Subject: six-legged walking robot for crop rows

Hello,

We are a university field robotics group. We want to find out whether a small walking machine can inspect crops from between the rows. Our plots are full of clods that stop wheels, so please design us a six-legged walking robot. We will build five a year.

It has to walk at 2.8 m/min on level soil, cover 30 m on one charge and manage slopes of 15 degrees along the row. The rows leave 350 mm free, and it must stay within that width while it walks. The lowest leaves hang 220 mm above the soil; the robot has to pass under them when nothing is mounted on top. We need at least 70 mm free under the body, and a front foot that can be set on a clod 100 mm high. It may weigh 2.2 kg at most, since we carry several at once.

On some days it carries our gas and wind sensor unit. That weighs 0.25 kg, bolts down with four M3 screws on a 40 mm square, and needs 5 V at 0.2 A and three signal inputs.

The robot should find its own way by the plants ahead on both sides, or obey our infrared handset from behind. Somebody standing beside it must be able to cut all the drives by hand, and it must not start again by itself. The battery has to come out in the field without tools. We only go out in dry weather, between 0 and 40 °C.

A local sheet-metal and turning shop will make the parts. At five robots a year it won't make dies or moulds for us. Our students assemble and repair the robots with hand tools.

Regards,
Field robotics group

---

**What the soil and the rows ask of a leg**

1. **Worst stance.** At walking speed three feet stand while three swing: front and rear on one side, middle on the other. I estimate 1.92 kg for the robot, so with the payload it weighs 2.17 kg × 9.81 = 21.3 N. The lone middle foot carries half, 10.6 N. This load sizes joints, brackets and chassis.

2. **Three driven joints a leg: swing, lift, knee.** Two would save six drives. But a stiff leg that lifts its foot 22 mm throws it out to 70 mm beyond the lift axis, and the robot grows to about 340 mm wide at every step, which leaves 5 mm to the plants on each side. With a knee the foot comes straight up, and the bent knees set the width at about 290 mm.

3. **Legs nearly upright.** The links are 44, 58 and 51.5 mm long, and the lift axis is 114 mm above the soil. The ankle stands 28 mm outboard of it. An insect's sprawl, with feet 85 mm out, would need 10.6 N × 85 mm = 0.90 N m, more than a small servo's stall torque.

4. **One servo for all 18 joints:** 41 × 21 × 35 mm, 45 g, 0.85 N m at stall. I count on half of that, 0.42 N m, as lasting torque.

| Joint | Needed | Working |
|---|---|---|
| Lift, on the level | 0.30 N m | 10.6 N × 28 mm |
| Knee | 0.05 N m | 10.6 N × 5 mm |
| Swing, 15° uphill | 0.20 N m | 21.3 N × sin 15° / 2 × 72 mm |

   A 16° swing each way moves the body 40 mm in 0.8 s, which is 3.0 m/min. The fastest joint is the knee, at about 140°/s of the servo's 350.

**Joints that don't hang on a servo's own bearing**

5. **A fork round every servo.** At the swing joint the foot load tips the leg with 10.6 N × 72 mm = 0.76 N m. The servo's 6 mm output bush alone would see a pair of forces of about 127 N. A second bearing behind the case widens the base to some 42 mm and brings this down to 18 N. It is an acetal idler on a stainless bush.

6. **Bent 5052 brackets.** Milled forks would mean 90 pockets a year. Laser and brake need no special dies, and 5052-H32 takes an inside radius of one thickness. Forks and thigh plates are 1.21 mm thick, shin plates 1.52 mm. Two forks bolted back to back and crossed make each hip, so one fork serves all 18 joints. M2 screws in 2.4 mm holes can slip, so two spring pins fix each web joint.

**A chassis that three feet try to twist**

7. **Flat base plate, 2.28 mm.** Each end of the spine is twisted by 5.3 N × 112 mm = 0.59 N m. That drops a free foot by about 1.3 mm; 1.52 mm sheet would give 3.4 times as much. Spot faces bring the metal under the servos down to 1.21 mm, so the screws and bushes of the other joints fit here too. The plate is waisted to 54 mm so that the forks can swing.

8. **110 mm between hips.** Two neighbouring legs swung 16° toward each other keep their knees 73 mm apart, and a leg is about 57 mm wide.

9. **Oval deck on two uprights.** It carries the payload on clinch nuts, and the boards hang beneath it. The sides stay open for the leads.

**Feet for loose soil**

10. **A 30 mm disc on a ball.** Its flat sole is 27 mm across and presses with 10.6 N / 573 mm² = 19 kPa. Whether your loosest soil bears that isn't shown; it has to be measured. The ball is 8 mm across on a 3 mm neck, with the socket's lip rolled 25° over it, and tilts 41° before the neck meets the lip. A 6 mm ball under a 30° lip would stop at 29°, and on a 100 mm clod the shin leans 38°.

**Finding the row, and stopping**

11. **Two infrared range sensors (10 to 80 cm), turned 35° outward.** In a 350 mm gap they meet the plants about 24 cm away. Turned square to the row, they would see nothing ahead and work close to their 10 cm limit. The handset's receiver sits under the deck's tail and sees up to about 80° above level.

12. **Power.** A 6 V, 1.4 Ah pack holds 8.4 Wh; at an estimated 24 W that is 0.35 h. A 10 A fuse sits on the pack itself, so it also guards the lead. With every servo stalled the pack gives about 6 V / (0.14 + 0.28 Ω) = 14 A, which the fuse bears for seconds.

13. **Stop button in the enabling line.** It carries 4 mA instead of the motor current. Pressing it cuts the servo supply and the pulses, and the controller then waits for a new start from the handset. The button latches, and stands on top of the deck's tail for a hand from either side; a rocker between the middle and rear legs would serve one side only. It is released by a twist, so a key on its body sits in a notch of the deck's hole; in a plain round hole the twist could turn the body and its wires. The receiver's board hangs 35 mm under the deck, clear of the button's body and wires.

14. **Leads in free loops.** Each is clipped at its own servo. The lift and knee leads are also tied to the tray, so no plug takes a joint's motion.

**Making five a year**

- Sheet parts: laser-cut and clear anodised. All but the base plate and the flat deck are folded.
- Forks: the ears are reamed in line after folding, because bends alone don't align two bores 50 mm apart.
- Idlers, bushes, studs and feet: turned from bar. The shop greases each foot's socket and rolls its lip over the ball.
- Boards: etched and reflowed FR4.
- Bought: servos, horns, sensors, switches, connectors, pack, spacers, fasteners.
- Measure the case-screw pattern on a bought servo before any plate is cut.

**Putting it together**

1. Lock the stud of each ready-closed foot in the shin plate with two nuts.
2. Pin and screw each hip's two forks together, and a knee fork to each thigh plate. Screw an idler into every fork.
3. Screw the servos to their plates; fit horns and clips.
4. Slide each shin into its thigh's fork and each thigh into its hip's. Screw the horn side, turn the work over, and drop the bush in through the idler.
5. Fasten the stop button in the deck with its ring nut and a drop of epoxy, and solder its two wires to the servo board. Then hang boards, tray, main switch and sensor band under the deck.
6. Fit uprights and swing servos to the base plate, then the six legs.
7. Screw on the deck, plug in and tie the leads, and strap on the pack.

To take a leg off, unplug the pack and all the servo leads, cut their ties and the battery socket's, and lift off the deck, which covers the hips (four screws). Then one bush and four screws at the hip release it.

**Check against the brief**

- Speed 2.8 m/min: 3.0 by the gait's timing, which 6% of slip would use up; to be tested on soil. The servos have speed left for a quicker step.
- 30 m on a charge: takes 0.18 h of an estimated 0.35 h; to be tested.
- 15° slope: torque and ankles suffice. The lift joint needs most with its leg 16° forward: 10.3 N × 28 mm + 2.8 N × sin 16° × 104.5 mm = 0.37 N m of 0.42. Balance has nothing in hand on three feet: pack and payload sit forward, which leaves about 30 mm of margin at the end of a stride, against a downhill shift of about 30 mm. Slopes need a slower gait with four or five feet down, which isn't in the model yet. To be tested.
- Width 350 mm: met, about 290 mm.
- Height 220 mm: met, 211 mm over the stop button.
- Clearance 70 mm: met, 85 mm under the battery straps.
- Clod of 100 mm: met for a flat footing. The front foot reaches over it, and with the knee bent its full 90° the shin leans 38° from upright, within the ankle's 41°. Bearing 5.3 N there, 77 mm out, takes 0.41 N m, nearly all of the lasting torque, so climbing is to be tested.
- Mass 2.2 kg: met at an estimated 1.92 kg, though over my own budget of 1.7 kg.
- Payload: met; 40 mm square, M3, 5 V for its 0.2 A behind a 0.35 A fuse, three inputs.
- Self-steering and handset: provided; to be tested among plants, since the sensors look out under the lowest leaves, at the stems.
- Stop: the cut itself is met by the wiring. Waiting for a new start is up to the control program, to be tested. Should the controller hang, releasing the button could power the drives again, so the servo board must get a hardware latch. The button is within reach from either side. The joints have no brakes, so the robot sinks when it is cut.
- Battery without tools: met, two hook-and-loop straps and one plug.
- Dry, 0 to 40 °C: to be tested; servos and boards are unsealed.
- Five a year without dies or moulds: met.
- Hand tools: enough for screws, pins, plugs and soldering, but not for rolling a foot's lip or pressing in clinch nuts. The shop has to deliver feet closed on their studs, and sheets with their nuts in.

Two more weak spots. A stalled joint puts about 118 MPa of shear into the fork's narrowest neck, where the sheet's surface begins to yield, so the control must not hold a stall. Even a brief one reaches that stress, so the forks have to go to 1.52 mm sheet before release, which lowers it to about 75 MPa. And the joints' full travel reaches neighbouring legs, so the gait has to keep them apart.

design.py (build123d, millimetres) builds the pieces and their assembly, and ends with product, the parts list, where each made piece names the folder of its shop programs. Its other words: bodies: what moves as one, the first standing still; joins: how the copies of a body hold; joints: a tree, each at 0 in the pose drawn; cables: drawn only; order: each copy with the way it comes from, and how far; show: about six seconds of the product at work; set: formed after fitting; carries: the load of its use; yearly: how many are made in a year; spec: the ratings, loads, sizes and flows of such a product; drives: what moves each axis; tools: tool points with their payload; balances: it walks, flies, swims or balances. Part 1 of 2:

FILE: design.py
"""Hexapod field walking robot: six legs of three servos each, in bent aluminium brackets, under an oval deck."""
import math

from build123d import *


# ---------------------------------------------------------------- stock and fasteners
THICK, PLATE, THIN = 2.28, 1.52, 1.21  # 5052 sheet; each bend's inside radius is one thickness
M2, M3 = 2, 3
M2_CLEAR, M3_CLEAR, M4_CLEAR = 2.4, 3.4, 4.5
PAN_HEAD = {2: (4, 1.6), 3: (5.6, 2.4)}  # ISO 7045: across, high
NUT = {2: (4, 1.6), 4: (7, 3.2)}  # ISO 4032: across flats, high
INSERT_NUT_AF, INSERT_NUT_HEX, INSERT_NUT_H = 5.5, 2.4, 4  # ISO 10511 M3
WASHER_BORE, WASHER_D, WASHER_T = 3.2, 7, 0.5  # ISO 7089 M3
CLINCH_HOLE, CLINCH_SHANK, CLINCH_D, CLINCH_H = 4.2, 0.9, 6.3, 1.5  # self-clinching nut M3
PIN_D, PIN_L, PIN_BORE, PIN_GRIP = 2, 4, 1.3, 0.04  # ISO 8750 coiled spring pin, drawn as it presses in its drilled hole

# ---------------------------------------------------------------- servo: z along the output, z = 0 its back, x toward the motor
CASE_L, CASE_W, CASE_H, CASE_R = 41, 21, 35, 1.5
CASE_NOSE = CASE_W / 2  # axis to the near end
CASE_SEAMS, SEAM, CASE_CHAMFER = (3.5, 25.5), 0.3, 0.5
CROWN_D, CROWN_H, GEAR_CAP_D, GEAR_CAP_X = 19.6, 2, 12, 10.5
BOSS_D, BOSS_TOP = 13.5, 39
COLLAR_D, COLLAR_DEPTH, COLLAR_PLAY = 8, 6, 0.06  # output gear's neck in its bush
SPLINE_D, SPLINE_ROOT, SPLINE_TEETH = 6, 5.4, 25  # 25T servo spline
CASE_SCREWS = [(x, y) for x in (-8, 28) for y in (-8, 8)]  # to be measured on the bought servo before the plates are cut
CASE_SCREW_L, CASE_CLEAR, CASE_TAP = 32, 2.2, 32  # the screws pass through the back and middle sections and bite 5 in the gear section
CENTRE_TAP, SPLINE_TAP = 6.5, 8
LEAD_Z, GROMMET_OUT, GROMMET_W, GROMMET_H = 5, 1, 4, 6
HORN_D, HORN_T, HORN_TOP, HORN_HUB_D, HORN_HUB_H, HORN_WEB = 20, 3, 43.3, 9, 0.8, 1
SPLINE_TOP = HORN_TOP - HORN_WEB
EAR_CIRCLE, EAR_BORE = 14, 9  # two M2 screws in horn and idler; the bore of a fork's ear
PILOT_D, HORN_PILOT, IDLER_PILOT = EAR_BORE - 0.1, 0.6, 1.1  # horn and idler each centre their ear on a boss this high

# ---------------------------------------------------------------- idler side of each joint
IDLER_D, IDLER_T, IDLER_BORE = 18, 3, 7
FORK_LIFT = HORN_PILOT + 0.1  # room for the idler to pass the case screws' heads while the other ear rides over the horn's boss
IDLER_FACE = -PLATE - PAN_HEAD[M2][1] - FORK_LIFT - IDLER_T
BUSH_D, BUSH_L, BUSH_BORE = IDLER_BORE - 0.1, 6.8, 3.2
PIVOT_HOLE, SPIGOT_D, SPIGOT_L = 5, 4.8, 1.1
BACKS = (THIN, THIN, PLATE)  # the metal under the screws and bush of a swing, a lift and a knee servo
LEAD_IN = 0.3

# ---------------------------------------------------------------- fork: the servo's z, x from the axis to the web
FORK_W, FORK_REACH, JOGGLE = 21, 22, 10
FORK_TOP, FORK_BOTTOM = HORN_TOP + THIN, IDLER_FACE - THIN
WEB_TOP = FORK_TOP - JOGGLE
WEB_MID = (WEB_TOP + FORK_BOTTOM) / 2
WEB_PITCH, PIN_PITCH = 8, 13  # four M2 screws on a square, and two spring pins on the diagonal of a larger one
LIP_H, LIP_FROM, LIP_TO = 5, -2, 31.5  # stiffening lips along the web
RELIEF_W, RELIEF_Y = 1.5, 7.4  # bend reliefs at the lips' ends
LIP_HOLE, LIP_HOLE_IN, LIP_HOLES = 1.5, 3.4, (WEB_MID, WEB_MID + 12)
INDEX_HOLE, INDEX_ANGLES = 1.3, (0, 135, 180, 225)

# ---------------------------------------------------------------- thigh and shin plates, in their servo's frame
LIMB_W, LIMB_NOSE, LIMB_R = 22, 11, 3
THIGH_END, SHIN_END, FLANGE_TOP, FLANGE_R = 36, 43, 28, 1.5
THIGH_W = CASE_W - 2 * CASE_CHAMFER + 4 * THIN  # over the cheeks; the case lies between their bends
CHEEK_FROM, CHEEK_LOW, CHEEK_PEAK, CHEEK_RELIEF_Y = 10, 5, 31, 9.3  # each cheek rises from CHEEK_LOW at CHEEK_FROM to its full height at CHEEK_PEAK
END_TAB_FROM, END_TAB_GAP = 3, 0.6  # the cheeks' ends turn in under the knee fork
FOOT_Z = 18.5  # the foot stands midway between the knee fork's ears
COXA, FEMUR, TIBIA = 2 * FORK_REACH, THIGH_END + FORK_REACH, 51.5  # swing to lift, lift to knee, knee to ankle

# ---------------------------------------------------------------- foot: z up, the origin at the ball's centre
BALL_D, NECK_D, NECK_R, NECK_TOP, STUD_D, STUD_TOP = 8, 3, 0.5, 4.6, 4, 14.5  # ball and neck
FOOT_D, ANKLE_H, RIM_H, RIM_CHAMFER, CONE_TOP_D = 30, 9.5, 3.5, 1.5, 11
SOCKET_D, SOCKET_LIP, LIP_WRAP, DRILL_POINT = 8.1, 0.8, 25, 118  # the socket is packed with waterproof grease and its lip rolled 25 degrees over the ball
TIP_CHAMFER = 0.5
ANKLE_TILT = 27  # from a level sole; the ball itself tilts 41 degrees from its stud before the neck meets the lip

# ---------------------------------------------------------------- body
HIP_X, HIP_PITCH, HIP_Z = 40, 110, 114  # swing axes; height of the lift axes
BASE_TOP = HIP_Z - WEB_MID
BASE_UNDER = BASE_TOP - THICK
BASE_W, BASE_END, BASE_R = 104, HIP_PITCH + 16, 4
SCREW_SEAT, BUSH_SEAT = 4.4, 7.2  # spot faces under the base plate
SPINE_W = 54  # waisted between the hips, so that the forks swing 90 degrees each way
GROMMET_Y, GROMMET_HOLE, GROMMET_BORE, GROMMET_D, GROMMET_RIM = 82, 22, 18, 25, 2.5  # it passes the battery socket on its lead
DECK_W, DECK_L, DECK_Z = 135, 340, 187  # oval, DECK_Z its underside
PAYLOAD_HOLES = [(x, y) for x in (-20, 20) for y in (-35, 5)]  # clinch nuts for the gas and wind sensor unit, shut by screws while it is off
UPRIGHT_W, UPRIGHT_FOOT, UPRIGHT_HOLE_IN, UPRIGHT_PAIR = 18, 14, 8.5, 8  # a clinch nut stays 5 from the edge
UPRIGHT_H = DECK_Z - BASE_TOP
SPACER_AF, SPACER_L, POST_L, POST_STUD, POST_TAP = 5.5, 10, 25, 6, 7
BATTERY_L, BATTERY_T, BATTERY_Y, BATTERY_R = 68, 12, -48, 2
STRAP_W, STRAP_T, STRAP_PITCH = 12, 1, 36

# ---------------------------------------------------------------- battery connector, in the open under the base plate behind the pack
XT60_W, XT60_H, XT60_KEY, XT60_PITCH, XT60_WALL, XT60_DEPTH = 15.5, 8.1, 2.5, 7.2, 1, 7.5  # XT60H; two bevelled corners key it
XT60_SOCKET_L, XT60_GRIP_L, XT60_CUP, XT60_WAIST, XT60_WAIST_L = 21, 14, 8, 14.5, 4
INLET_Y, PACK_LEAD_X = 46, 20  # the socket's mouth; the two wires leave the pack this far to each side
PAD_L, PAD_T = 18, 3  # the pad holds the plug off the plate, for finger and thumb
TIE_W, TIE_T, TIE_HEAD, TIE_SLOT = 3.6, 1.1, (6, 6, 4), (5, 2.4)
TIE_Y = INLET_Y + XT60_SOCKET_L / 2

# ---------------------------------------------------------------- the pack's fuse: x along the plus wire, z the way the fuse pulls out
FUSE_BODY, FUSE_BLADE, FUSE_PITCH = (10.9, 3.8, 8.8), (2.8, 0.8, 7.5), 8.1  # ISO 8820-3 mini blade fuse
HOLDER_BODY, HOLDER_NECK, HOLDER_CUP = (22, 10, 9), (16, 7, 4), 5.5  # in-line holder; each wire is crimped this far in
CAP_WALL, CAP_ROOM = 1.5, 0.5
HOLDER_SHOULDER = HOLDER_BODY[2] / 2
FUSE_SEAT = HOLDER_SHOULDER + HOLDER_NECK[2]

# ---------------------------------------------------------------- sensor band: the origin on its face, level with the top of its tab
BAND_Y, BAND_MID, WING_L, WING_SWEEP = -156, 20, 48, 35
BAND_H, BAND_DROP = 22, 2 * PLATE  # the wings' top edge lies one bend below the tab
TAB_W, TAB_L, TAB_HOLE_IN, TAB_PAIR = 17, 16, 11, 9
SENSOR_ALONG, SENSOR_DOWN = 24.5, 8  # the sensor's middle on its wing
SENSOR_EARS, SENSOR_EAR_D, SENSOR_EAR_T, SENSOR_HOLE = 37, 7.5, 1.5, 3.2  # Sharp GP2D12
SENSOR_L, SENSOR_H, SENSOR_BASE, HOOD_H, HOOD_TOP = 29.5, 13, 6.3, 8.4, 13.5
EMITTER_X, RECEIVER_X, LENS_D, WINDOW_X, WINDOW_L = -10.2, 9.6, 6, 6, 15.5
HOOD_WALL, LENS_WELL, LENS_R, LENS_SUNK, TONGUE_W, TONGUE_L = 0.6, 3, 3.2, 1.2, 10, 6.6
DIMPLE_D, DIMPLE_AT, DIMPLE_DEPTH = 3, (-4.2, 1), 1  # between the two windows
TONGUE_RISE = 1.2  # the board's upper edge stands out of the housing

# ---------------------------------------------------------------- boards, tray and switches
PCB_T, PCB_R, PCB_HOLE, PCB_HOLE_IN = 1.6, 3, 3.2, 4
SERVO_PCB, SERVO_PCB_Y = (78, 104), -12
CONTROL_PCB, CONTROL_PCB_Y = (56, 48), 86
RECEIVER_PCB, RECEIVER_PCB_Y, RECEIVER_SPACER_L = (30, 28), 150, 35  # under the deck's tail, behind the rear upright and below the stop button
RECEIVER_PCB_BACK = DECK_Z - RECEIVER_SPACER_L
SERVO_PCB_TOP, CONTROL_PCB_BACK = DECK_Z - POST_L, DECK_Z - SPACER_L
TRAY_TOP = SERVO_PCB_TOP - PCB_T - SPACER_L
TRAY_W, TRAY_FROM, TRAY_TO, TRAY_R = 78, -66, 76, 4
TRAY_WINDOW, TRAY_WINDOW_Y = (48, 112), 8
SWITCH_X, SWITCH_Y, SWITCH_DOWN, SWITCH_TAB_W, SWITCH_TAB_H = 42, 56, 11.5, 26, 21
ROCKER_BODY, ROCKER_BEZEL, ROCKER_PLAY = (19, 12.7, 11), (21, 15, 2), 0.2  # 19 x 13 snap-in rocker
ROCKER_LUG, ROCKER_LUG_X = (0.8, 4.8, 6.1), 3.5
PADDLE_L, PADDLE_W, PADDLE_LOW, PADDLE_HIGH = 16.6, 10, 1, 3
STOP_Y, STOP_HOLE = 154, 16.2  # stop button on the deck's tail
STOP_BODY, STOP_BEZEL, STOP_STEM, STOP_HEAD = (16, 20), (20, 2), (13, 12), (28, 10)  # across, long
STOP_LUG, STOP_LUG_Y, STOP_NUT = (2.8, 0.8, 4), 3.5, (19, 3)  # the nut: across flats, high
STOP_KEY, STOP_KEY_PLAY = (2.5, 9.3, 1.4), 0.1  # wide, out from the axis, deep: it ends within the deck, so that the nut passes
CORE, POWER_CORE = 1.2, 3  # wires: 0.3 mm2 in PVC, 2.5 mm2 in thin-wall ETFE
# Connectors: socket (wide, long, high), plug (wide, long, high), how deep the plug goes in, pitch, poles, wire.
SERVO_CONNECTOR = (9.4, 11, 5), (7.8, 14, 2.6), 7, 2.54, 3, CORE  # three-pin servo plug with a key rib
SENSOR_CONNECTOR = (7.9, 7.6, 4.8), (5.8, 7, 3.2), 4.5, 2, 3, CORE  # JST PH, three pins
PAYLOAD_CONNECTOR = (11.9, 7.6, 4.8), (9.8, 7, 3.2), 4.5, 2, 5, CORE  # JST PH, five pins
LINK_CONNECTOR = (15.9, 7.6, 4.8), (13.8, 7, 3.2), 4.5, 2, 7, CORE  # JST PH, seven pins
KEY_W, KEY_H, WIRE_PLAY = 1.5, 0.5, 0.2
PLUG_GRIP = 0.04
SOCKET_PITCH, SIDE_SOCKETS_Y = 10, -12
LINK_X, SENSOR_SOCKET_X, CONTROL_LINK_Y, RECEIVER_SOCKET_X, RECEIVER_SOCKET_Y = 22, 8, -4, 14, 2
SWITCH_PAD_X, SWITCH_PAD_Y, SWITCH_PAD_PITCH, INLET_PAD_Y = 17, 19, 4.6, 45  # wire holes in the servo board
WIRE_HOLE, INLET_HOLE = 1.15, 3

# ---------------------------------------------------------------- lead anchors: a clip at each servo, and a tie on the tray for each leg's lift and knee leads
CLIP_L, CLIP_W, CLIP_WALL, CLIP_SLIT, CLIP_PINCH = 5, 7, 0.8, 0.9, 0.1  # adhesive; the jaws are drawn as they press into the lead
CLIP_H = CORE - CLIP_PINCH + 2 * CLIP_WALL
CLIP_X, NOSE_CLIP_Z = (10, 18, 4), 22.5  # on the sides, from the swing, lift and knee axes; on the lift servo's nose, from its back
LEAD_TIE_W, LEAD_TIE_T, LEAD_TIE_HEAD, LEAD_TIE_SLOT = 2.5, 1, (4.5, 4.5, 3.5), (3.2, 1.6)
LEAD_W, LEAD_TIE_IN = 3 * CORE, 4  # a flat lead, and the web that it is tied to; from a tie to the edge where the leads leave the tray
TIE_TAB_Y, TIE_TAB_W, TIE_TAB_H, FRONT_TIE_X = -74, 32, 13, 10  # turned down under the front plugs
TIE_EAR_X, TIE_EAR_Y, TIE_EAR_L, MIDDLE_TIE_X = 53, 14, 12, 47  # an ear over each middle hip
REAR_TIE_X = 32

# ---------------------------------------------------------------- legs: side, row, and whether the horns face forward (1) or back (-1)
LEGS = {"right front": (1, -1, 1), "right middle": (1, 0, 1), "right rear": (1, 1, -1),
        "left front": (-1, -1, 1), "left middle": (-1, 0, 1), "left rear": (-1, 1, -1)}
STRIDE = {"right front": (3, 82, 0), "right middle": (-18, 85, 0), "right rear": (-17, 86, 10),
          "left front": (5, 90, 0), "left middle": (-2, 76, 8), "left rear": (12, 83, 0)}
# Each joint has its servo's 180 degrees; the gait keeps a hanging leg off its neighbours and the base plate.
SWING_RANGE, LIFT_RANGE, KNEE_RANGE = (-90, 90), (-80, 100), (-90, 90)  # from straight out and level; lift and knee count downward
STALL, RATED, SPEED = 0.85, 0.42, 350  # N m, N m, degrees a second

UP = (Align.CENTER, Align.CENTER, Align.MIN)
DOWN = (Align.CENTER, Align.CENTER, Align.MAX)
EAR_SCREWS = [(0, -EAR_CIRCLE / 2), (0, EAR_CIRCLE / 2)]
WEB_SCREWS = [(y * WEB_PITCH / 2, WEB_MID + z * WEB_PITCH / 2) for y in (-1, 1) for z in (-1, 1)]
WEB_PINS = [(side * PIN_PITCH / 2, WEB_MID + side * PIN_PITCH / 2) for side in (-1, 1)]
THIGH_PINS = [(-y, z) for y, z in WEB_PINS]  # the knee fork faces the other way
UPRIGHT_HOLES, TAB_HOLES = (-UPRIGHT_PAIR / 2, UPRIGHT_PAIR / 2), (-TAB_PAIR / 2, TAB_PAIR / 2)
UPRIGHT_SCREWS = [(x, end * (BASE_END - UPRIGHT_HOLE_IN)) for end in (-1, 1) for x in UPRIGHT_HOLES]
BAND_POSTS = [(x, BAND_Y + TAB_HOLE_IN) for x in TAB_HOLES]
J1_SERVOS = [Pos(side * HIP_X, row * HIP_PITCH) * Rot(0, 0, 90 + 90 * side) for side, row, _ in LEGS.values()]


def corner_holes(board, y=0):
    return [(i * (board[0] / 2 - PCB_HOLE_IN), y + j * (board[1] / 2 - PCB_HOLE_IN)) for i in (-1, 1) for j in (-1, 1)]


DECK_POSTS, CONTROL_POSTS = corner_holes(SERVO_PCB, SERVO_PCB_Y), corner_holes(CONTROL_PCB, CONTROL_PCB_Y)
RECEIVER_HOLES, RECEIVER_POSTS = corner_holes(RECEIVER_PCB)[::2], corner_holes(RECEIVER_PCB, RECEIVER_PCB_Y)[::2]  # its two front corners


def tie_seat(side, row):
    """Where a leg's leads are tied on the tray: y along them toward the leg, z out of the sheet."""
    if row < 0:
        return Pos(side * FRONT_TIE_X, TIE_TAB_Y, LEAD_TIE_IN - TIE_TAB_H) * Rot(90, 0, 0) * Rot(0, 0, 180)
    return Pos(side * REAR_TIE_X, TRAY_TO - LEAD_TIE_IN) if row else Pos(side * MIDDLE_TIE_X, TIE_EAR_Y + TIE_EAR_L / 2 - LEAD_TIE_IN)


TIE_SEATS = [tie_seat(side, row) for side, row, _ in LEGS.values()]


def bent(corners, t):
    """The section of a strip whose outer face runs through these corners, turning left at each."""
    with BuildSketch(mode=Mode.PRIVATE) as section:
        with BuildLine():
            offset(FilletPolyline(*corners, radius=2 * t), t, side=Side.LEFT, closed=True, kind=Kind.INTERSECTION)
        make_face()
    return section.sketch


def serration():
    """The section of the servo's output spline."""
    with BuildSketch(mode=Mode.PRIVATE) as section:
        Polygon(*[Vector((SPLINE_ROOT if k % 2 else SPLINE_D) / 2, 0).rotate(Axis.Z, 180 * k / SPLINE_TEETH) for k in range(2 * SPLINE_TEETH)], align=None)
    return section.sketch


def servo_seat(pivot_d=PIVOT_HOLE, screw_d=M2_CLEAR, screws=CASE_SCREWS):
    """The holes under a servo: four case screws, and the pivot bush on the axis."""
    with BuildSketch(mode=Mode.PRIVATE) as holes:
        Circle(pivot_d / 2)
        with Locations(*screws):
            Circle(screw_d / 2)
    return holes.sketch


# ================================================================ made pieces
def make_fork():
    """Spans a servo from horn to idler; the horn's ear is joggled outward, and two lips stiffen the web."""
    tip, edge = -FORK_W / 2, FORK_W / 2
    with BuildPart() as fork:
        with BuildSketch(Plane.XZ):
            add(bent([(tip, FORK_BOTTOM), (FORK_REACH, FORK_BOTTOM), (FORK_REACH, WEB_TOP), (FORK_REACH - JOGGLE, FORK_TOP), (tip, FORK_TOP)], THIN))
        extrude(amount=edge, both=True)
        with BuildSketch(Plane.XY.offset(FORK_BOTTOM)):  # round ears
            Circle(edge)
            Rectangle(FORK_REACH, FORK_W, align=(Align.MIN, Align.CENTER))
        extrude(amount=FORK_TOP - FORK_BOTTOM, mode=Mode.INTERSECT)
        with BuildSketch(Plane.YZ.offset(FORK_REACH)):  # room for the lips, and their reliefs
            with Locations((0, (LIP_FROM + LIP_TO) / 2)):
                Rectangle(FORK_W, LIP_TO - LIP_FROM)
            with Locations(*[(side * edge, z) for side in (-1, 1) for z in (LIP_FROM - RELIEF_W / 2, LIP_TO + RELIEF_W / 2)]):
                SlotOverall(2 * (edge - RELIEF_Y), RELIEF_W)
        extrude(amount=-THIN, mode=Mode.SUBTRACT)
        with BuildSketch(Plane.XY.offset(LIP_FROM)):
            add(bent([(FORK_REACH - LIP_H, -edge), (FORK_REACH, -edge), (FORK_REACH, edge), (FORK_REACH - LIP_H, edge)], THIN))
        extrude(amount=LIP_TO - LIP_FROM)
        with BuildSketch(Plane.XY.offset(FORK_BOTTOM)):
            add(ear_holes())
        extrude(amount=FORK_TOP - FORK_BOTTOM, mode=Mode.SUBTRACT)
        with BuildSketch(Plane.YZ.offset(FORK_REACH)):
            with Locations(*WEB_SCREWS):
                Circle(M2_CLEAR / 2)
            with Locations(*WEB_PINS):
                Circle(PIN_D / 2)
        extrude(amount=-THIN, mode=Mode.SUBTRACT)
        with BuildSketch(Plane.XZ):
            with Locations(*[(FORK_REACH - LIP_HOLE_IN, z) for z in LIP_HOLES]):
                Circle(LIP_HOLE / 2)
        extrude(amount=edge, both=True, mode=Mode.SUBTRACT)
    return fork.part


def ear_holes(bore=EAR_BORE):
    """A fork's ear: the bore for the boss of horn or idler, two screw holes and four index holes."""
    with BuildSketch(mode=Mode.PRIVATE) as holes:
        Circle(bore / 2)
        with Locations(*EAR_SCREWS):
            Circle(M2_CLEAR / 2)
        with Locations(*[Vector(EAR_CIRCLE / 2, 0).rotate(Axis.Z, angle) for angle in INDEX_ANGLES]):
            Circle(INDEX_HOLE / 2)
    return holes.sketch


def thigh_nose():
    """The thigh plate's back, from its nose to the reliefs where the cheeks begin."""
    with BuildSketch(mode=Mode.PRIVATE) as nose:
        with Locations((-LIMB_NOSE, 0)):
            Rectangle(LIMB_NOSE + CHEEK_FROM, LIMB_W, align=(Align.MIN, Align.CENTER))
        fillet(nose.vertices().group_by(Axis.X)[0], LIMB_R)
        with Locations((CHEEK_FROM - RELIEF_W / 2, 0)):
            with GridLocations(0, LIMB_W, 1, 2):
                SlotOverall(LIMB_W - 2 * CHEEK_RELIEF_Y, RELIEF_W, rotation=90, mode=Mode.SUBTRACT)
    return nose.sketch


def make_thigh_plate():
    """Channel round the lift servo; its two tapered cheeks turn in at the end, where the knee fork is pinned and screwed to both."""
    edge, tab_bend = THIGH_W / 2, THIGH_END - 2 * THIN
    with BuildPart() as plate:
        with BuildSketch(Plane.YZ.offset(CHEEK_FROM)):
            add(bent([(-edge, FLANGE_TOP), (-edge, -THIN), (edge, -THIN), (edge, FLANGE_TOP)], THIN))
        extrude(amount=tab_bend - CHEEK_FROM)
        with BuildSketch(Plane.XZ):  # taper of the cheeks
            Polygon((CHEEK_FROM, CHEEK_LOW), (CHEEK_PEAK, FLANGE_TOP), (CHEEK_FROM, FLANGE_TOP), align=None)
        extrude(amount=edge, both=True, mode=Mode.SUBTRACT)
        with BuildSketch(Plane.XY.offset(END_TAB_FROM)):
            add(bent([(CHEEK_PEAK, -edge), (THIGH_END, -edge), (THIGH_END, edge), (CHEEK_PEAK, edge)], THIN))
            Rectangle(4 * THIGH_END, END_TAB_GAP, mode=Mode.SUBTRACT)
        extrude(amount=FLANGE_TOP - END_TAB_FROM)
        extrude(thigh_nose(), amount=THIN, dir=(0, 0, -1))
        extrude(servo_seat(), amount=THIN, dir=(0, 0, -1), mode=Mode.SUBTRACT)
        with BuildSketch(Plane.YZ.offset(THIGH_END)):
            with Locations(*WEB_SCREWS):
                Circle(M2_CLEAR / 2)
            with Locations(*THIGH_PINS):
                Circle(PIN_D / 2)
        extrude(amount=-THIN, mode=Mode.SUBTRACT)
    return plate.part


def make_shin_plate():
    """Holds the knee servo; the foot stud is locked in the flange that turns under the case."""
    with BuildPart() as plate:
        with BuildSketch(Plane.XZ):
            add(bent([(-LIMB_NOSE, -PLATE), (SHIN_END, -PLATE), (SHIN_END, FLANGE_TOP)], PLATE))
        extrude(amount=LIMB_W / 2, both=True)
        fillet(plate.edges().filter_by(Axis.Z).group_by(Axis.X)[0], LIMB_R)
        fillet(plate.edges().filter_by(Axis.X).group_by(Axis.Z)[-1], FLANGE_R)
        extrude(servo_seat(), amount=PLATE, dir=(0, 0, -1), mode=Mode.SUBTRACT)
        with BuildSketch(Plane.YZ.offset(SHIN_END)):
            with Locations((0, FOOT_Z)):
                Circle(M4_CLEAR / 2)
        extrude(amount=-PLATE, mode=Mode.SUBTRACT)
    return plate.part


def make_idler():
    """Acetal disc, centred in the fork's second ear by its boss and tapped M2; it runs on the pivot bush and floats along it."""
    with BuildPart() as idler:
        Cylinder(IDLER_D / 2, IDLER_T, align=UP)
        Cylinder(PILOT_D / 2, IDLER_PILOT, align=DOWN)
        Hole(IDLER_BORE / 2)
        rims = idler.edges().filter_by(GeomType.CIRCLE).group_by(Axis.Z)
        chamfer([*rims[0], rims[1].sort_by(SortBy.RADIUS)[-1], *rims[2]], LEAD_IN)
        with Locations(*EAR_SCREWS):
            Hole(M2 / 2)
    return idler.part


def make_pivot_bush():
    """Journal of the idler, put in through it from outside; its spigot centres it in the plate, and one screw draws it to the servo's rear boss."""
    with BuildPart() as bush:
        Cylinder(BUSH_D / 2, BUSH_L, align=DOWN)
        Cylinder(SPIGOT_D / 2, SPIGOT_L, align=UP)
        chamfer(bush.edges().filter_by(GeomType.CIRCLE).group_by(Axis.Z)[0], LEAD_IN)
        chamfer(bush.edges().filter_by(GeomType.CIRCLE).group_by(Axis.Z)[-1], LEAD_IN)
        Hole(BUSH_BORE / 2)
    return bush.part


NECK_FILLET = NECK_D / 2 + NECK_R, math.sqrt((BALL_D / 2 + NECK_R) ** 2 - (NECK_D / 2 + NECK_R) ** 2)  # its centre
BALL_END = tuple(v * BALL_D / (BALL_D + 2 * NECK_R) for v in NECK_FILLET)  # where the ball runs into the neck
STUD_CHAMFER = (STUD_D - NECK_D) / 2
THREAD_FROM = NECK_TOP + STUD_CHAMFER


def make_foot_stud():
    """Ball stud with an M4 shank; two nuts lock it in the shin's flange."""
    with BuildPart() as stud:
        with BuildSketch(Plane.XZ):
            with BuildLine():
                ThreePointArc((0, -BALL_D / 2), (BALL_D / 2, 0), BALL_END)
                RadiusArc(BALL_END, (NECK_D / 2, NECK_FILLET[1]), NECK_R)
                Polyline((NECK_D / 2, NECK_FILLET[1]), (NECK_D / 2, NECK_TOP), (STUD_D / 2, THREAD_FROM), (STUD_D / 2, STUD_TOP - TIP_CHAMFER),
                         (STUD_D / 2 - TIP_CHAMFER, STUD_TOP), (0, STUD_TOP), (0, -BALL_D / 2))
            make_face()
        revolve(axis=Axis.Z)
    return stud.part


SEAT_TIP = -BALL_D / 2 / math.sin(math.radians(DRILL_POINT / 2))  # the ball bears in the drill's cone
SEAT_RIM = SEAT_TIP + SOCKET_D / 2 / math.tan(math.radians(DRILL_POINT / 2))


def foot_cone():
    """Half the section of the foot below its lip."""
    with BuildSketch(mode=Mode.PRIVATE) as section:
        Polygon((0, -ANKLE_H), (FOOT_D / 2 - RIM_CHAMFER, -ANKLE_H), (FOOT_D / 2, RIM_CHAMFER - ANKLE_H), (FOOT_D / 2, RIM_H - ANKLE_H),
                (CONE_TOP_D / 2, 0), (SOCKET_D / 2, 0), (SOCKET_D / 2, SEAT_RIM), (0, SEAT_TIP), align=None)
    return section.sketch


def make_foot():
    """Conical sole that swivels on the stud; its lip is rolled over the ball."""
    with BuildPart() as foot:
        with BuildSketch(Plane.XZ):
            add(foot_cone())
            with BuildLine():
                inner = CenterArc((0, 0), SOCKET_D / 2, 0, LIP_WRAP)
                outer = CenterArc((0, 0), SOCKET_D / 2 + SOCKET_LIP, 0, LIP_WRAP)
                Line(inner @ 0, outer @ 0)
                Line(inner @ 1, outer @ 1)
            make_face()
        revolve(axis=Axis.Z)
    return foot.part


def base_outline():
    """The base plate as it is cut."""
    with BuildSketch(mode=Mode.PRIVATE) as outline:
        Rectangle(SPINE_W, 2 * BASE_END)
        Rectangle(BASE_W, LIMB_W)
        end_arm = BASE_END - HIP_PITCH + LIMB_W / 2
        with GridLocations(0, 2 * BASE_END - end_arm, 1, 2):
            Rectangle(BASE_W, end_arm)
        fillet(outline.vertices(), BASE_R)
        with Locations(*J1_SERVOS):
            add(servo_seat(), mode=Mode.SUBTRACT)
        with Locations(*UPRIGHT_SCREWS):
            Circle(M3_CLEAR / 2, mode=Mode.SUBTRACT)
        with Locations((0, GROMMET_Y)):
            Circle(GROMMET_HOLE / 2, mode=Mode.SUBTRACT)
        with Locations((0, TIE_Y)):
            with GridLocations(XT60_WAIST + TIE_SLOT[1], 0, 2, 1):
                Rectangle(*TIE_SLOT, rotation=90, mode=Mode.SUBTRACT)
    return outline.sketch


def make_base_plate():
    """Carries the six swing servos on its arms, the uprights on its ends and the battery under its spine; thick, as a tripod stance twists it."""
    with BuildPart() as plate:
        extrude(base_outline(), amount=THICK)
        with BuildSketch():
            with Locations(*J1_SERVOS):
                add(servo_seat(BUSH_SEAT, SCREW_SEAT))
        extrude(amount=THICK - BACKS[0], mode=Mode.SUBTRACT)
    return plate.part


def make_upright():
    """Strip with a foot at each end, between base plate and deck; x points inward from its face."""
    with BuildPart() as upright:
        with BuildSketch(Plane.XZ):
            add(bent([(UPRIGHT_FOOT, UPRIGHT_H), (0, UPRIGHT_H), (0, 0), (UPRIGHT_FOOT, 0)], PLATE))
        extrude(amount=UPRIGHT_W / 2, both=True)
        fillet(upright.edges().filter_by(Axis.Z).group_by(Axis.X)[-1], FLANGE_R)
        with Locations(*[(UPRIGHT_HOLE_IN, y, UPRIGHT_H) for y in UPRIGHT_HOLES]):
            Hole(CLINCH_HOLE / 2, UPRIGHT_H)
    return upright.part


def make_deck():
    """Oval roof and payload deck; band, boards and tray hang from it."""
    with BuildPart() as deck:
        with BuildSketch():
            Ellipse(DECK_W / 2, DECK_L / 2)
            with Locations(*UPRIGHT_SCREWS, *BAND_POSTS, *DECK_POSTS, *CONTROL_POSTS, *RECEIVER_POSTS):
                Circle(M3_CLEAR / 2, mode=Mode.SUBTRACT)
            with Locations((0, STOP_Y)):
                Circle(STOP_HOLE / 2, mode=Mode.SUBTRACT)
                Rectangle(STOP_KEY[0] + 2 * STOP_KEY_PLAY, STOP_KEY[1] + STOP_KEY_PLAY, align=(Align.CENTER, Align.MIN), mode=Mode.SUBTRACT)
            with Locations(*PAYLOAD_HOLES):
                Circle(CLINCH_HOLE / 2, mode=Mode.SUBTRACT)
        extrude(amount=PLATE)
    return deck.part


def wing(side):
    """A sensor's seat on the band: x to the right along the wing, y up, z out of its face."""
    return Pos(side * BAND_MID / 2, 0, -SENSOR_DOWN) * Rot(0, 0, side * WING_SWEEP) * Pos(side * SENSOR_ALONG, 0, 0) * Rot(90, 0, 0)


def make_sensor_band():
    """Flat middle with a tab at its top, and two wings swept back for the range sensors."""
    tip = Vector(BAND_MID / 2, 0) + Vector(WING_L, 0).rotate(Axis.Z, WING_SWEEP)
    with BuildPart() as band:
        with BuildSketch(Plane.XY.offset(-BAND_H)):
            add(bent([(-tip.X, tip.Y), (-BAND_MID / 2, 0), (BAND_MID / 2, 0), (tip.X, tip.Y)], PLATE))
        extrude(amount=BAND_H - BAND_DROP)
        fillet([e for e in band.edges().filter_by(GeomType.LINE) if abs(e.length - PLATE) < 0.01 and abs(e.center().X) > BAND_MID], FLANGE_R)
        with BuildSketch(Plane.YZ):
            add(bent([(TAB_L, 0), (0, 0), (0, -BAND_H)], PLATE))
        extrude(amount=TAB_W / 2, both=True)
        with Locations(*[(x, TAB_HOLE_IN) for x in TAB_HOLES]):
            Hole(M3_CLEAR / 2, PLATE)
        with Locations(wing(-1), wing(1)):
            with GridLocations(SENSOR_EARS, 0, 2, 1):
                Hole(M3_CLEAR / 2, PLATE)
    return band.part


def tie_slots():
    """The two slots that a lead tie passes, beside a web as wide as the leads."""
    with BuildSketch(mode=Mode.PRIVATE) as slots:
        with GridLocations(LEAD_W + LEAD_TIE_SLOT[1], 0, 2, 1):
            Rectangle(*LEAD_TIE_SLOT, rotation=90)
    return slots.sketch


def make_tray():
    """Guard frame under the servo board, with a tab turned down on one side for the main switch, and a front tab and two ears for the lead ties; z = 0 is its top."""
    with BuildPart() as tray:
        with BuildSketch():
            with Locations((0, (TRAY_FROM + TRAY_TO) / 2)):
                RectangleRounded(TRAY_W, TRAY_TO - TRAY_FROM, TRAY_R)
            with Locations((0, TIE_EAR_Y)):
                RectangleRounded(2 * TIE_EAR_X, TIE_EAR_L, FLANGE_R)
        extrude(amount=-THIN)
        with BuildSketch(Plane.XZ.offset(-SWITCH_Y)):
            add(bent([(0, 0), (-SWITCH_X, 0), (-SWITCH_X, -SWITCH_TAB_H)], THIN))
        extrude(amount=SWITCH_TAB_W / 2, both=True)
        fillet(tray.edges().filter_by(Axis.X).group_by(Axis.Z)[0], FLANGE_R)
        with BuildSketch(Plane.YZ):
            add(bent([(TRAY_FROM, 0), (TIE_TAB_Y, 0), (TIE_TAB_Y, -TIE_TAB_H)], THIN))
        extrude(amount=TIE_TAB_W / 2, both=True)
        fillet(tray.edges().filter_by(Axis.Y).group_by(Axis.Y)[0], FLANGE_R)
        with BuildSketch(*TIE_SEATS):
            add(tie_slots())
        extrude(amount=-THIN, mode=Mode.SUBTRACT)
        with BuildSketch():
            with Locations((0, TRAY_WINDOW_Y)):
                RectangleRounded(*TRAY_WINDOW, TRAY_R)
            with Locations(*DECK_POSTS):
                Circle(M3_CLEAR / 2)
        extrude(amount=-THIN, mode=Mode.SUBTRACT)
        with BuildSketch(Plane.YZ):
            with Locations((SWITCH_Y, -SWITCH_DOWN)):
                Rectangle(ROCKER_BODY[0] + ROCKER_PLAY, ROCKER_BODY[1] + ROCKER_PLAY)
        extrude(amount=SWITCH_X, both=True, mode=Mode.SUBTRACT)
    return tray.part


SWITCH_PADS = {side: [(side * SWITCH_PAD_X, SWITCH_PAD_Y + k * SWITCH_PAD_PITCH) for k in (0, 1)] for side in (-1, 1)}
INLET_PADS = [(side * XT60_PITCH / 2, INLET_PAD_Y) for side in (-1, 1)]  # minus, plus


def bare_board(size, screw_holes, wire_holes=()):
    with BuildPart() as board:
        with BuildSketch():
            RectangleRounded(*size, PCB_R)
            with Locations(*screw_holes):
                Circle(PCB_HOLE / 2, mode=Mode.SUBTRACT)
            for spot, across in wire_holes:
                with Locations(spot):
                    Circle(across / 2, mode=Mode.SUBTRACT)
        extrude(amount=PCB_T)
    return board.part


def make_servo_board():
    """Fuses, the servo rail's switching transistors, the 5 V supply, two pulse generators and the 18 servo outputs."""
    return bare_board(SERVO_PCB, corner_holes(SERVO_PCB), [*[(spot, WIRE_HOLE) for spot in SWITCH_PADS[-1] + SWITCH_PADS[1]], *[(spot, INLET_HOLE) for spot in INLET_PADS]])


def make_controller_board():
    """Microcontroller, with inputs for the range sensors, the infrared receiver and the payload."""
    return bare_board(CONTROL_PCB, corner_holes(CONTROL_PCB))


def make_receiver_board():
    """Holds the handset's infrared receiver at the deck's tail: shaded from above, and free to the rear up to 80 degrees above level."""
    return bare_board(RECEIVER_PCB, RECEIVER_HOLES)


# ================================================================ bought pieces
def make_servo_case():
    """Three moulded sections round the motor, four spur stages, potentiometer and drive board."""
    middle = CASE_L / 2 - CASE_NOSE
    with BuildPart() as case:
        with BuildSketch():
            with Locations((middle, 0)):
                RectangleRounded(CASE_L, CASE_W, CASE_R)
        extrude(amount=CASE_H)
        chamfer(case.edges().filter_by(Axis.Z, reverse=True), CASE_CHAMFER)
        with BuildSketch(*[Plane.XY.offset(z) for z in CASE_SEAMS]):
            with Locations((middle, 0)):
                RectangleRounded(CASE_L + 2 * SEAM, CASE_W + 2 * SEAM, CASE_R + SEAM)
                RectangleRounded(CASE_L - 2 * SEAM, CASE_W - 2 * SEAM, CASE_R - SEAM, mode=Mode.SUBTRACT)
        extrude(amount=SEAM, mode=Mode.SUBTRACT)
        with BuildSketch(Plane.XY.offset(CASE_H)):
            Circle(CROWN_D / 2)
            with Locations((GEAR_CAP_X, 0)):
                Circle(GEAR_CAP_D / 2)
        extrude(amount=CROWN_H)
        Cylinder(BOSS_D / 2, BOSS_TOP, align=UP)
        with Locations((-CASE_NOSE, 0, LEAD_Z)):
            Box(2 * GROMMET_OUT, GROMMET_W, GROMMET_H)
        with Locations((0, 0, BOSS_TOP)):
            Hole((COLLAR_D + COLLAR_PLAY) / 2, COLLAR_DEPTH)
        Hole(M3 / 2, CENTRE_TAP)
        with Locations(*CASE_SCREWS):
            Hole(M2 / 2, CASE_TAP)
            Hole(CASE_CLEAR / 2, CASE_SEAMS[1])
    return case.part


def make_servo_output():
    """The output gear's neck and spline, tapped M3."""
    with BuildPart() as output:
        with Locations((0, 0, BOSS_TOP)):
            Cylinder(COLLAR_D / 2, COLLAR_DEPTH - COLLAR_PLAY, align=DOWN)
        with BuildSketch(Plane.XY.offset(BOSS_TOP)):
            add(serration())
        extrude(amount=SPLINE_TOP - BOSS_TOP)
        with Locations((0, 0, SPLINE_TOP)):
            Hole(M3 / 2, SPLINE_TAP)
    return output.part


def make_horn():
    """Low disc horn, a push fit on the 25T spline, tapped M2; its boss centres the fork's ear."""
    with BuildPart() as horn:
        with Locations((0, 0, HORN_TOP)):
            Cylinder(HORN_D / 2, HORN_T, align=DOWN)
            chamfer(horn.edges().filter_by(GeomType.CIRCLE), LEAD_IN)
            Cylinder(HORN_HUB_D / 2, HORN_T + HORN_HUB_H, align=DOWN)
            Cylinder(PILOT_D / 2, HORN_PILOT, align=UP)
            chamfer(horn.edges().group_by(Axis.Z)[-1], LEAD_IN)
        with BuildSketch(Plane.XY.offset(SPLINE_TOP)):
            add(serration())
        extrude(amount=-HORN_T, mode=Mode.SUBTRACT)
        with Locations((0, 0, HORN_TOP)):
            Hole(BUSH_BORE / 2)
            with Locations(*EAR_SCREWS):
                Hole(M2 / 2)
    return horn.part


def make_range_sensor():
    """Infrared triangulating sensor: z = 0 its back, the socket's mouth toward -y."""
    with BuildPart() as sensor:
        with BuildSketch():
            SlotCenterToCenter(SENSOR_EARS, SENSOR_EAR_D)
            with GridLocations(SENSOR_EARS, 0, 2, 1):
                Circle(SENSOR_HOLE / 2, mode=Mode.SUBTRACT)
        extrude(amount=SENSOR_EAR_T)
        Box(SENSOR_L, SENSOR_H, SENSOR_BASE, align=UP)
        Box(SENSOR_L, HOOD_H, HOOD_TOP, align=UP)
        with Locations((0, SENSOR_H / 2 + TONGUE_RISE)):  # the board's tongue, which carries the socket
            Box(TONGUE_W, TONGUE_RISE + SENSOR_H + TONGUE_L, SENSOR_EAR_T, align=(Align.CENTER, Align.MAX, Align.MIN))
        with BuildSketch(Plane.XY.offset(HOOD_TOP)):
            with Locations((WINDOW_X, 0)):
                Rectangle(WINDOW_L, HOOD_H - 2 * HOOD_WALL)
            with Locations((EMITTER_X, 0)):
                Rectangle(HOOD_H - 2 * HOOD_WALL, HOOD_H - 2 * HOOD_WALL)
        extrude(amount=-HOOD_WALL, mode=Mode.SUBTRACT)
        with Locations((EMITTER_X, 0, HOOD_TOP), (RECEIVER_X, 0, HOOD_TOP)):
            Hole(LENS_D / 2, LENS_WELL)
            with Locations((0, 0, -LENS_SUNK - LENS_R)):
                Sphere(LENS_R)
        with Locations((*DIMPLE_AT, HOOD_TOP)):
            Hole(DIMPLE_D / 2, DIMPLE_DEPTH)
    return sensor.part


def keyed(wide, high, z):
    """A plug's section with its key rib, centred z above the board."""
    with BuildSketch(mode=Mode.PRIVATE) as section:
        with Locations((0, z)):
            Rectangle(wide, high)
        with Locations((wide / 4, z + high / 2)):
            Rectangle(KEY_W, 2 * KEY_H)
    return section.sketch


def socket(connector):
    """Side-entry socket: z = 0 on the board, its mouth at y = 0 facing +y."""
    (wide, long, high), (plug_w, _, plug_h), depth, *_ = connector
    with BuildPart() as shell:
        Box(wide, long, high, align=(Align.CENTER, Align.MAX, Align.MIN))
        with BuildSketch(Plane.XZ):
            add(keyed(plug_w, plug_h, high / 2))
        extrude(amount=depth, mode=Mode.SUBTRACT)
    return shell.part


def plug(connector):
    """The plug, as it sits in that socket, with a cavity for each wire and its contact."""
    (_, _, high), (wide, long, plug_h), depth, pitch, poles, wire = connector
    with BuildPart() as housing:
        with BuildSketch(Plane.XZ.offset(depth)):
            add(keyed(wide, plug_h + PLUG_GRIP, high / 2))
            with Locations((0, high / 2)):
                with GridLocations(pitch, 0, poles, 1):
                    Circle((wire + WIRE_PLAY) / 2, mode=Mode.SUBTRACT)
        extrude(amount=-long)
    return housing.part


def make_servo_socket():
    return socket(SERVO_CONNECTOR)


def make_servo_plug():
    return plug(SERVO_CONNECTOR)


def make_sensor_socket():
    return socket(SENSOR_CONNECTOR)


def make_sensor_plug():
    return plug(SENSOR_CONNECTOR)


def make_link_socket():
    return socket(LINK_CONNECTOR)


def make_link_plug():
    return plug(LINK_CONNECTOR)


def make_payload_socket():
    return socket(PAYLOAD_CONNECTOR)


def xt60(inset=0):
    """The section of an XT60 housing that lies on z = 0, or of what lies this far inside it."""
    with BuildSketch(mode=Mode.PRIVATE) as section:
        with Locations((0, XT60_H / 2)):
            Rectangle(XT60_W - 2 * inset, XT60_H - 2 * inset)
        chamfer(section.vertices().group_by(Axis.X)[0], XT60_KEY - inset / 2)
    return section.sketch


def solder_cups():
    """The ways of the two wires into an XT60's sheath."""
    with BuildSketch(mode=Mode.PRIVATE) as cups:
        with Locations((0, XT60_H / 2)):
            with GridLocations(XT60_PITCH, 0, 2, 1):
                Circle((POWER_CORE + WIRE_PLAY) / 2)
    return cups.sketch


def make_battery_socket():
    """XT60 on the servo board's lead: its mouth at y = 0 facing +y, and a waist that the tie lies in."""
    with BuildPart() as shell:
        with BuildSketch(Plane.XZ):
            add(xt60())
        extrude(amount=XT60_SOCKET_L)
        with BuildSketch(Plane.XZ):
            add(xt60(XT60_WALL))
        extrude(amount=XT60_DEPTH, mode=Mode.SUBTRACT)
        with BuildSketch(Plane.XZ.offset(XT60_SOCKET_L)):
            add(solder_cups())
        extrude(amount=-XT60_CUP, mode=Mode.SUBTRACT)
        with BuildSketch():
            with Locations((0, -XT60_SOCKET_L / 2)):
                Rectangle(XT60_W, XT60_WAIST_L)
                Rectangle(XT60_WAIST, XT60_WAIST_L, mode=Mode.SUBTRACT)
        extrude(amount=XT60_H, mode=Mode.SUBTRACT)
    return shell.part


def make_battery_plug():
    """XT60 on the pack's lead, as it sits in that socket."""
    with BuildPart() as housing:
        with BuildSketch(Plane.XZ):
            add(xt60())
        extrude(amount=-XT60_GRIP_L)
        with BuildSketch(Plane.XZ):
            add(xt60(XT60_WALL - PLUG_GRIP / 2))
        extrude(amount=XT60_DEPTH)
        with BuildSketch(Plane.XZ.offset(-XT60_GRIP_L)):
            add(solder_cups())
        extrude(amount=XT60_CUP, mode=Mode.SUBTRACT)
    return housing.part


def make_socket_pad():
    """Self-adhesive rubber between the base plate and the battery socket; it hangs from z = 0."""
    with BuildPart() as pad:
        Box(XT60_WAIST - TIE_T, PAD_L, PAD_T, align=DOWN)
    return pad.part


def cable_tie(wide, high, band_w, band_t, head):
    """A tie drawn tight round what lies below z = 0 and runs along y; its head stands on top."""
    with BuildPart() as tie:
        with BuildSketch(Plane.XZ):
            with Locations((0, -high / 2)):
                RectangleRounded(wide + 2 * band_t, high + 2 * band_t, band_t)
                Rectangle(wide, high, mode=Mode.SUBTRACT)
        extrude(amount=band_w / 2, both=True)
        Box(*head, align=UP)
    return tie.part


def make_socket_tie():
    """Round the battery socket's waist and through the base plate."""
    return cable_tie(XT60_WAIST, THICK + PAD_T + XT60_H, TIE_W, TIE_T, TIE_HEAD)


def make_lead_tie():
    """Round a leg's lift and knee leads, one on the other, and through the tray."""
    return cable_tie(LEAD_W, THIN + 2 * CORE, LEAD_TIE_W, LEAD_TIE_T, LEAD_TIE_HEAD)


def make_battery():
    """Five prismatic cells in a black sleeve; z = 0 is its top."""
    with BuildPart() as pack:
        Box(SPINE_W, BATTERY_L, BATTERY_T, align=DOWN)
        fillet(pack.edges().filter_by(Axis.Y).group_by(Axis.Z)[0], BATTERY_R)
    return pack.part


def make_fuse_holder():
    """In-line holder, bonded to the pack's end over the place where the plus wire leaves it; a neck takes the cap."""
    with BuildPart() as holder:
        Box(*HOLDER_BODY)
        fillet(holder.edges().filter_by(Axis.X).group_by(Axis.Z)[0], BATTERY_R)
        with Locations((0, 0, HOLDER_SHOULDER)):
            Box(*HOLDER_NECK, align=UP)
        with Locations(*[(side * FUSE_PITCH / 2, 0, FUSE_SEAT) for side in (-1, 1)]):
            Box(FUSE_BLADE[0], FUSE_BLADE[1] - PLUG_GRIP, FUSE_BLADE[2] + CAP_ROOM, align=DOWN, mode=Mode.SUBTRACT)
        with Locations(*[Pos(side * HOLDER_BODY[0] / 2, 0) * Rot(0, 90 * side, 0) for side in (-1, 1)]):
            Hole((POWER_CORE + WIRE_PLAY) / 2, HOLDER_CUP)
    return holder.part


def make_pack_fuse():
    """Mini blade fuse: its body on z = 0, the blades below."""
    with BuildPart() as fuse:
        Box(*FUSE_BODY, align=UP)
        with GridLocations(FUSE_PITCH, 0, 2, 1):
            Box(*FUSE_BLADE, align=DOWN)
    return fuse.part


def make_fuse_cap():
    """Soft cap that is pushed over the fuse onto the holder's neck; its mouth at z = 0."""
    deep = HOLDER_NECK[2] + FUSE_BODY[2] + CAP_ROOM
    with BuildPart() as cap:
        Box(HOLDER_NECK[0] + 2 * CAP_WALL, HOLDER_NECK[1] + 2 * CAP_WALL, deep + CAP_WALL, align=UP)
        fillet(cap.edges().group_by(Axis.Z)[-1], CAP_WALL)
        Box(HOLDER_NECK[0] - PLUG_GRIP, HOLDER_NECK[1] - PLUG_GRIP, deep, align=UP, mode=Mode.SUBTRACT)
    return cap.part


def make_battery_strap():
    """Hook-and-loop band round the battery and the base plate's spine; z = 0 is the plate's top."""
    with BuildPart() as strap:
        with BuildSketch(Plane.XZ):
            with Locations((0, -(THICK + BATTERY_T) / 2)):
                RectangleRounded(SPINE_W + 2 * STRAP_T, THICK + BATTERY_T + 2 * STRAP_T, STRAP_T)
                Rectangle(SPINE_W, THICK + BATTERY_T, mode=Mode.SUBTRACT)
        extrude(amount=STRAP_W / 2, both=True)
    return strap.part


def make_grommet():
    """Lines the base plate's hole for the battery lead; z = 0 is the plate's underside."""
    with BuildPart() as grommet:
        Cylinder(GROMMET_HOLE / 2, THICK, align=UP)
        with Locations((0, 0, -GROMMET_RIM), (0, 0, THICK)):
            Cylinder(GROMMET_D / 2, GROMMET_RIM, align=UP)
        Hole(GROMMET_BORE / 2)
    return grommet.part


def make_rocker_switch():
    """Snap-in rocker: the panel's face at z = 0, body and lugs below; its barbs are left off."""
    with BuildPart() as switch:
        Box(*ROCKER_BODY, align=DOWN)
        Box(*ROCKER_BEZEL, align=UP)
        with Locations(*[(x, 0, -ROCKER_BODY[2]) for x in (-ROCKER_LUG_X, ROCKER_LUG_X)]):
            Box(*ROCKER_LUG, align=DOWN)
        with BuildSketch(Plane.XZ):
            with Locations((0, ROCKER_BEZEL[2])):
                Polygon((-PADDLE_L / 2, 0), (PADDLE_L / 2, 0), (PADDLE_L / 2, PADDLE_HIGH), (-PADDLE_L / 2, PADDLE_LOW), align=None)
        extrude(amount=PADDLE_W / 2, both=True)
    return switch.part


def make_stop_button():
    """Mushroom button that latches when pressed and is turned to release: the deck's face at z = 0, threaded body and lugs below."""
    with BuildPart() as button:
        Cylinder(STOP_BODY[0] / 2, STOP_BODY[1], align=DOWN)
        Box(*STOP_KEY, align=(Align.CENTER, Align.MIN, Align.MAX))  # keeps the body from turning in the deck
        Cylinder(STOP_BEZEL[0] / 2, STOP_BEZEL[1], align=UP)
        Cylinder(STOP_STEM[0] / 2, STOP_STEM[1], align=UP)
        with Locations((0, 0, STOP_STEM[1])):
            Cylinder(STOP_HEAD[0] / 2, STOP_HEAD[1], align=UP)
        fillet(button.edges().group_by(Axis.Z)[-1], STOP_HEAD[1] / 4)
        with Locations(*[(0, y, -STOP_BODY[1]) for y in (-STOP_LUG_Y, STOP_LUG_Y)]):
            Box(*STOP_LUG, align=DOWN)
    return button.part


def make_stop_nut():
    """Ring nut that holds the stop button from under the deck; it hangs from z = 0."""
    with BuildPart() as nut:
        with BuildSketch():
            RegularPolygon(STOP_NUT[0] / 2, 6, major_radius=False)
            Circle(STOP_BODY[0] / 2, mode=Mode.SUBTRACT)
        extrude(amount=-STOP_NUT[1])
    return nut.part


def make_lead_clip():
    """Adhesive nylon clip for a flat servo lead, which is pressed in through the slit and runs along x under the two sprung jaws."""
    with BuildPart() as clip:
        Box(CLIP_L, CLIP_W, CLIP_H, align=UP)
        with Locations((0, 0, CLIP_WALL)):
            Box(CLIP_L, CLIP_W - 2 * CLIP_WALL, CLIP_H - 2 * CLIP_WALL, align=UP, mode=Mode.SUBTRACT)
            Box(CLIP_L, CLIP_SLIT, CLIP_H, align=UP, mode=Mode.SUBTRACT)
    return clip.part


def make_spacer(length=SPACER_L):
    """Hexagon spacer, tapped M3 through; it hangs from z = 0."""
    with BuildPart() as spacer:
        with BuildSketch():
            RegularPolygon(SPACER_AF / 2, 6, major_radius=False)
            Circle(M3 / 2, mode=Mode.SUBTRACT)
        extrude(amount=-length)
    return spacer.part


def make_deck_post():
    """Hexagon post, tapped M3 at the top and with an M3 stud below; it hangs from z = 0."""
    with BuildPart() as post:
        with BuildSketch():
            RegularPolygon(SPACER_AF / 2, 6, major_radius=False)
        extrude(amount=-POST_L)
        Cylinder(M3 / 2, POST_L + POST_STUD, align=DOWN)
        Hole(M3 / 2, POST_TAP)
    return post.part


def make_screw(d, length):
    """ISO 7045 pan head screw with a cross recess."""
    across, high = PAN_HEAD[d]
    with BuildPart() as screw:
        Cylinder(across / 2, high, align=UP)
        fillet(screw.edges().group_by(Axis.Z)[-1], high / 2)
        Cylinder(d / 2, length, align=DOWN)
        with BuildSketch(Plane.XY.offset(high)):
            Rectangle(d, d / 4)
            Rectangle(d / 4, d)
        extrude(amount=-high / 2, mode=Mode.SUBTRACT)
    return screw.part

def make_nut(d):
    """ISO 4032 nut."""
    flats, high = NUT[d]
    with BuildPart() as nut:
        with BuildSketch():
            RegularPolygon(flats / 2, 6, major_radius=False)
            Circle(d / 2, mode=Mode.SUBTRACT)
        extrude(amount=high)
    return nut.part


def make_insert_nut():
    """ISO 10511 M3 nut with a nylon insert."""
    with BuildPart() as nut:
        with BuildSketch():
            RegularPolygon(INSERT_NUT_AF / 2, 6, major_radius=False)
        extrude(amount=INSERT_NUT_HEX)
        Cylinder(INSERT_NUT_AF / 2 - LEAD_IN / 2, INSERT_NUT_H, align=UP)
        Hole(M3 / 2)
    return nut.part


def make_clinch_nut():
    """Self-clinching nut M3."""
    with BuildPart() as nut:
        Cylinder(CLINCH_D / 2, CLINCH_H, align=UP)
        Cylinder(CLINCH_HOLE / 2, CLINCH_SHANK, align=DOWN)
        Hole(M3 / 2)
    return nut.part


def make_spring_pin():
    with BuildPart() as pin:
        Cylinder((PIN_D + PIN_GRIP) / 2, PIN_L, align=UP)
        chamfer(pin.edges().filter_by(GeomType.CIRCLE), LEAD_IN, LEAD_IN / 2, reference=pin.faces().filter_by(GeomType.CYLINDER)[0])
        Hole(PIN_BORE / 2)
    return pin.part


def make_washer():
    """ISO 7089 M3 washer."""
    with BuildPart() as washer:
        Cylinder(WASHER_D / 2, WASHER_T, align=UP)
        Hole(WASHER_BORE / 2)
    return washer.part


# ================================================================ where everything stands
FLIP = Rot(180, 0, 0)


def way(place, *local):
    """A direction of this place, in the robot's frame."""
    return (place * Pos(*local)).position - place.position


def angles(leg):
    """Swing, lift and knee of a leg in the stride."""
    swing, shin, raised = STRIDE[leg]
    lift = math.degrees(math.asin((HIP_Z - raised - ANKLE_H - TIBIA * math.sin(math.radians(shin))) / FEMUR))
    return swing, lift, shin - lift


def links(leg):
    """Hip, thigh and shin, each with its origin on its own axis, x along the link and y along the lift and knee axes."""
    side, row, _ = LEGS[leg]
    swing, lift, knee = angles(leg)
    hip = Pos(side * HIP_X, row * HIP_PITCH, HIP_Z) * Rot(0, 0, 90 - side * (90 + swing))
    thigh = hip * Pos(COXA, 0, 0) * Rot(0, lift, 0)
    return hip, thigh, thigh * Pos(FEMUR, 0, 0) * Rot(0, knee, 0)


# For the swing, lift and knee of each leg in turn: the servo's place and body, and the fork's place and body.
CASES, FORKS, CASE_BODIES, FORK_BODIES = [], [], [], []
for (leg, (side, row, face)), seat in zip(LEGS.items(), J1_SERVOS):
    hip, thigh, shin = links(leg)
    lying = Rot(90 * side * face, 0, 0) * Pos(0, 0, -WEB_MID)
    CASES += [Pos(0, 0, BASE_TOP) * seat, thigh * lying, shin * lying]
    FORKS += [hip * Pos(0, 0, -WEB_MID), hip * Pos(COXA, 0, 0) * lying * Rot(0, 0, 180), thigh * Pos(FEMUR, 0, 0) * lying * Rot(0, 0, 180)]
    CASE_BODIES += ["body", f"{leg} thigh", f"{leg} shin"]
    FORK_BODIES += [f"{leg} hip", f"{leg} hip", f"{leg} thigh"]

THIGHS, SHINS = CASES[1::3], CASES[2::3]
ANKLES = [shin * Pos(TIBIA, 0, FOOT_Z) * Rot(0, -90, 0) for shin in SHINS]
SEATS = [case * Pos(0, 0, -BACKS[k % 3]) for k, case in enumerate(CASES)]  # where a servo's screws and bush bear
# The web joints, hip then knee of each leg: the inner face of the fork that takes the heads.
WEBS = [FORKS[k] * Pos(FORK_REACH - THIN, 0, 0) for k in range(18) if k % 3]
# The side of each servo, +y or -y, that its lead runs along: toward the body's middle on the swing servos, inboard on the legs.
LEAD_SIDES = [hand for side, row, face in LEGS.values() for hand in (side if row >= 0 else -side, -side * face, -side * face)]
CLIPS = [case * Pos(CLIP_X[k % 3], hand * (THIGH_W if k % 3 == 1 else CASE_W) / 2, LEAD_Z) * Rot(-90 * hand, 0, 0) for k, (case, hand) in enumerate(zip(CASES, LEAD_SIDES))]
CLIPS += [thigh * Pos(-CASE_NOSE, 0, NOSE_CLIP_Z) * Rot(0, -90, 0) for thigh in THIGHS]  # those on the cheeks hold the knee leads, these the lift leads
TIES = [Pos(0, 0, TRAY_TOP) * seat for seat in TIE_SEATS]

BAND = Pos(0, BAND_Y, DECK_Z - SPACER_L)
SENSORS = [BAND * wing(side) for side in (1, -1)]
SENSOR_EAR_PLACES = [sensor * Pos(x * SENSOR_EARS / 2, 0, 0) for sensor in SENSORS for x in (-1, 1)]
MAIN_SWITCH = Pos(-SWITCH_X, SWITCH_Y, TRAY_TOP - SWITCH_DOWN) * Rot(0, 0, -90) * Rot(90, 0, 0)
SERVO_BOARD = Pos(0, SERVO_PCB_Y, SERVO_PCB_TOP - PCB_T)
CONTROL_BOARD = Pos(0, CONTROL_PCB_Y, CONTROL_PCB_BACK) * Rot(0, 180, 0)  # its parts face down
RECEIVER_BOARD = Pos(0, RECEIVER_PCB_Y, RECEIVER_PCB_BACK) * Rot(0, 180, 0)


def edge_socket(leg, joint):
    """A servo's socket on the servo board: x, y of its mouth, and its turn. The front legs plug in at the front edge."""
    side, row, _ = LEGS[leg]
    if row < 0:
        return side * (2.5, 0.5, 1.5)[joint] * SOCKET_PITCH, -SERVO_PCB[1] / 2, 180
    return side * SERVO_PCB[0] / 2, SIDE_SOCKETS_Y + ((0, 2, 1), (3, 4, 5))[row][joint] * SOCKET_PITCH, -90 * side


SERVO_SOCKETS = [edge_socket(leg, joint) for leg in LEGS for joint in range(3)]
SERVO_LINK = (LINK_X, SERVO_PCB[1] / 2, 0)
SENSOR_SOCKETS = [(-side * SENSOR_SOCKET_X, -CONTROL_PCB[1] / 2, 180) for side in (1, -1)]
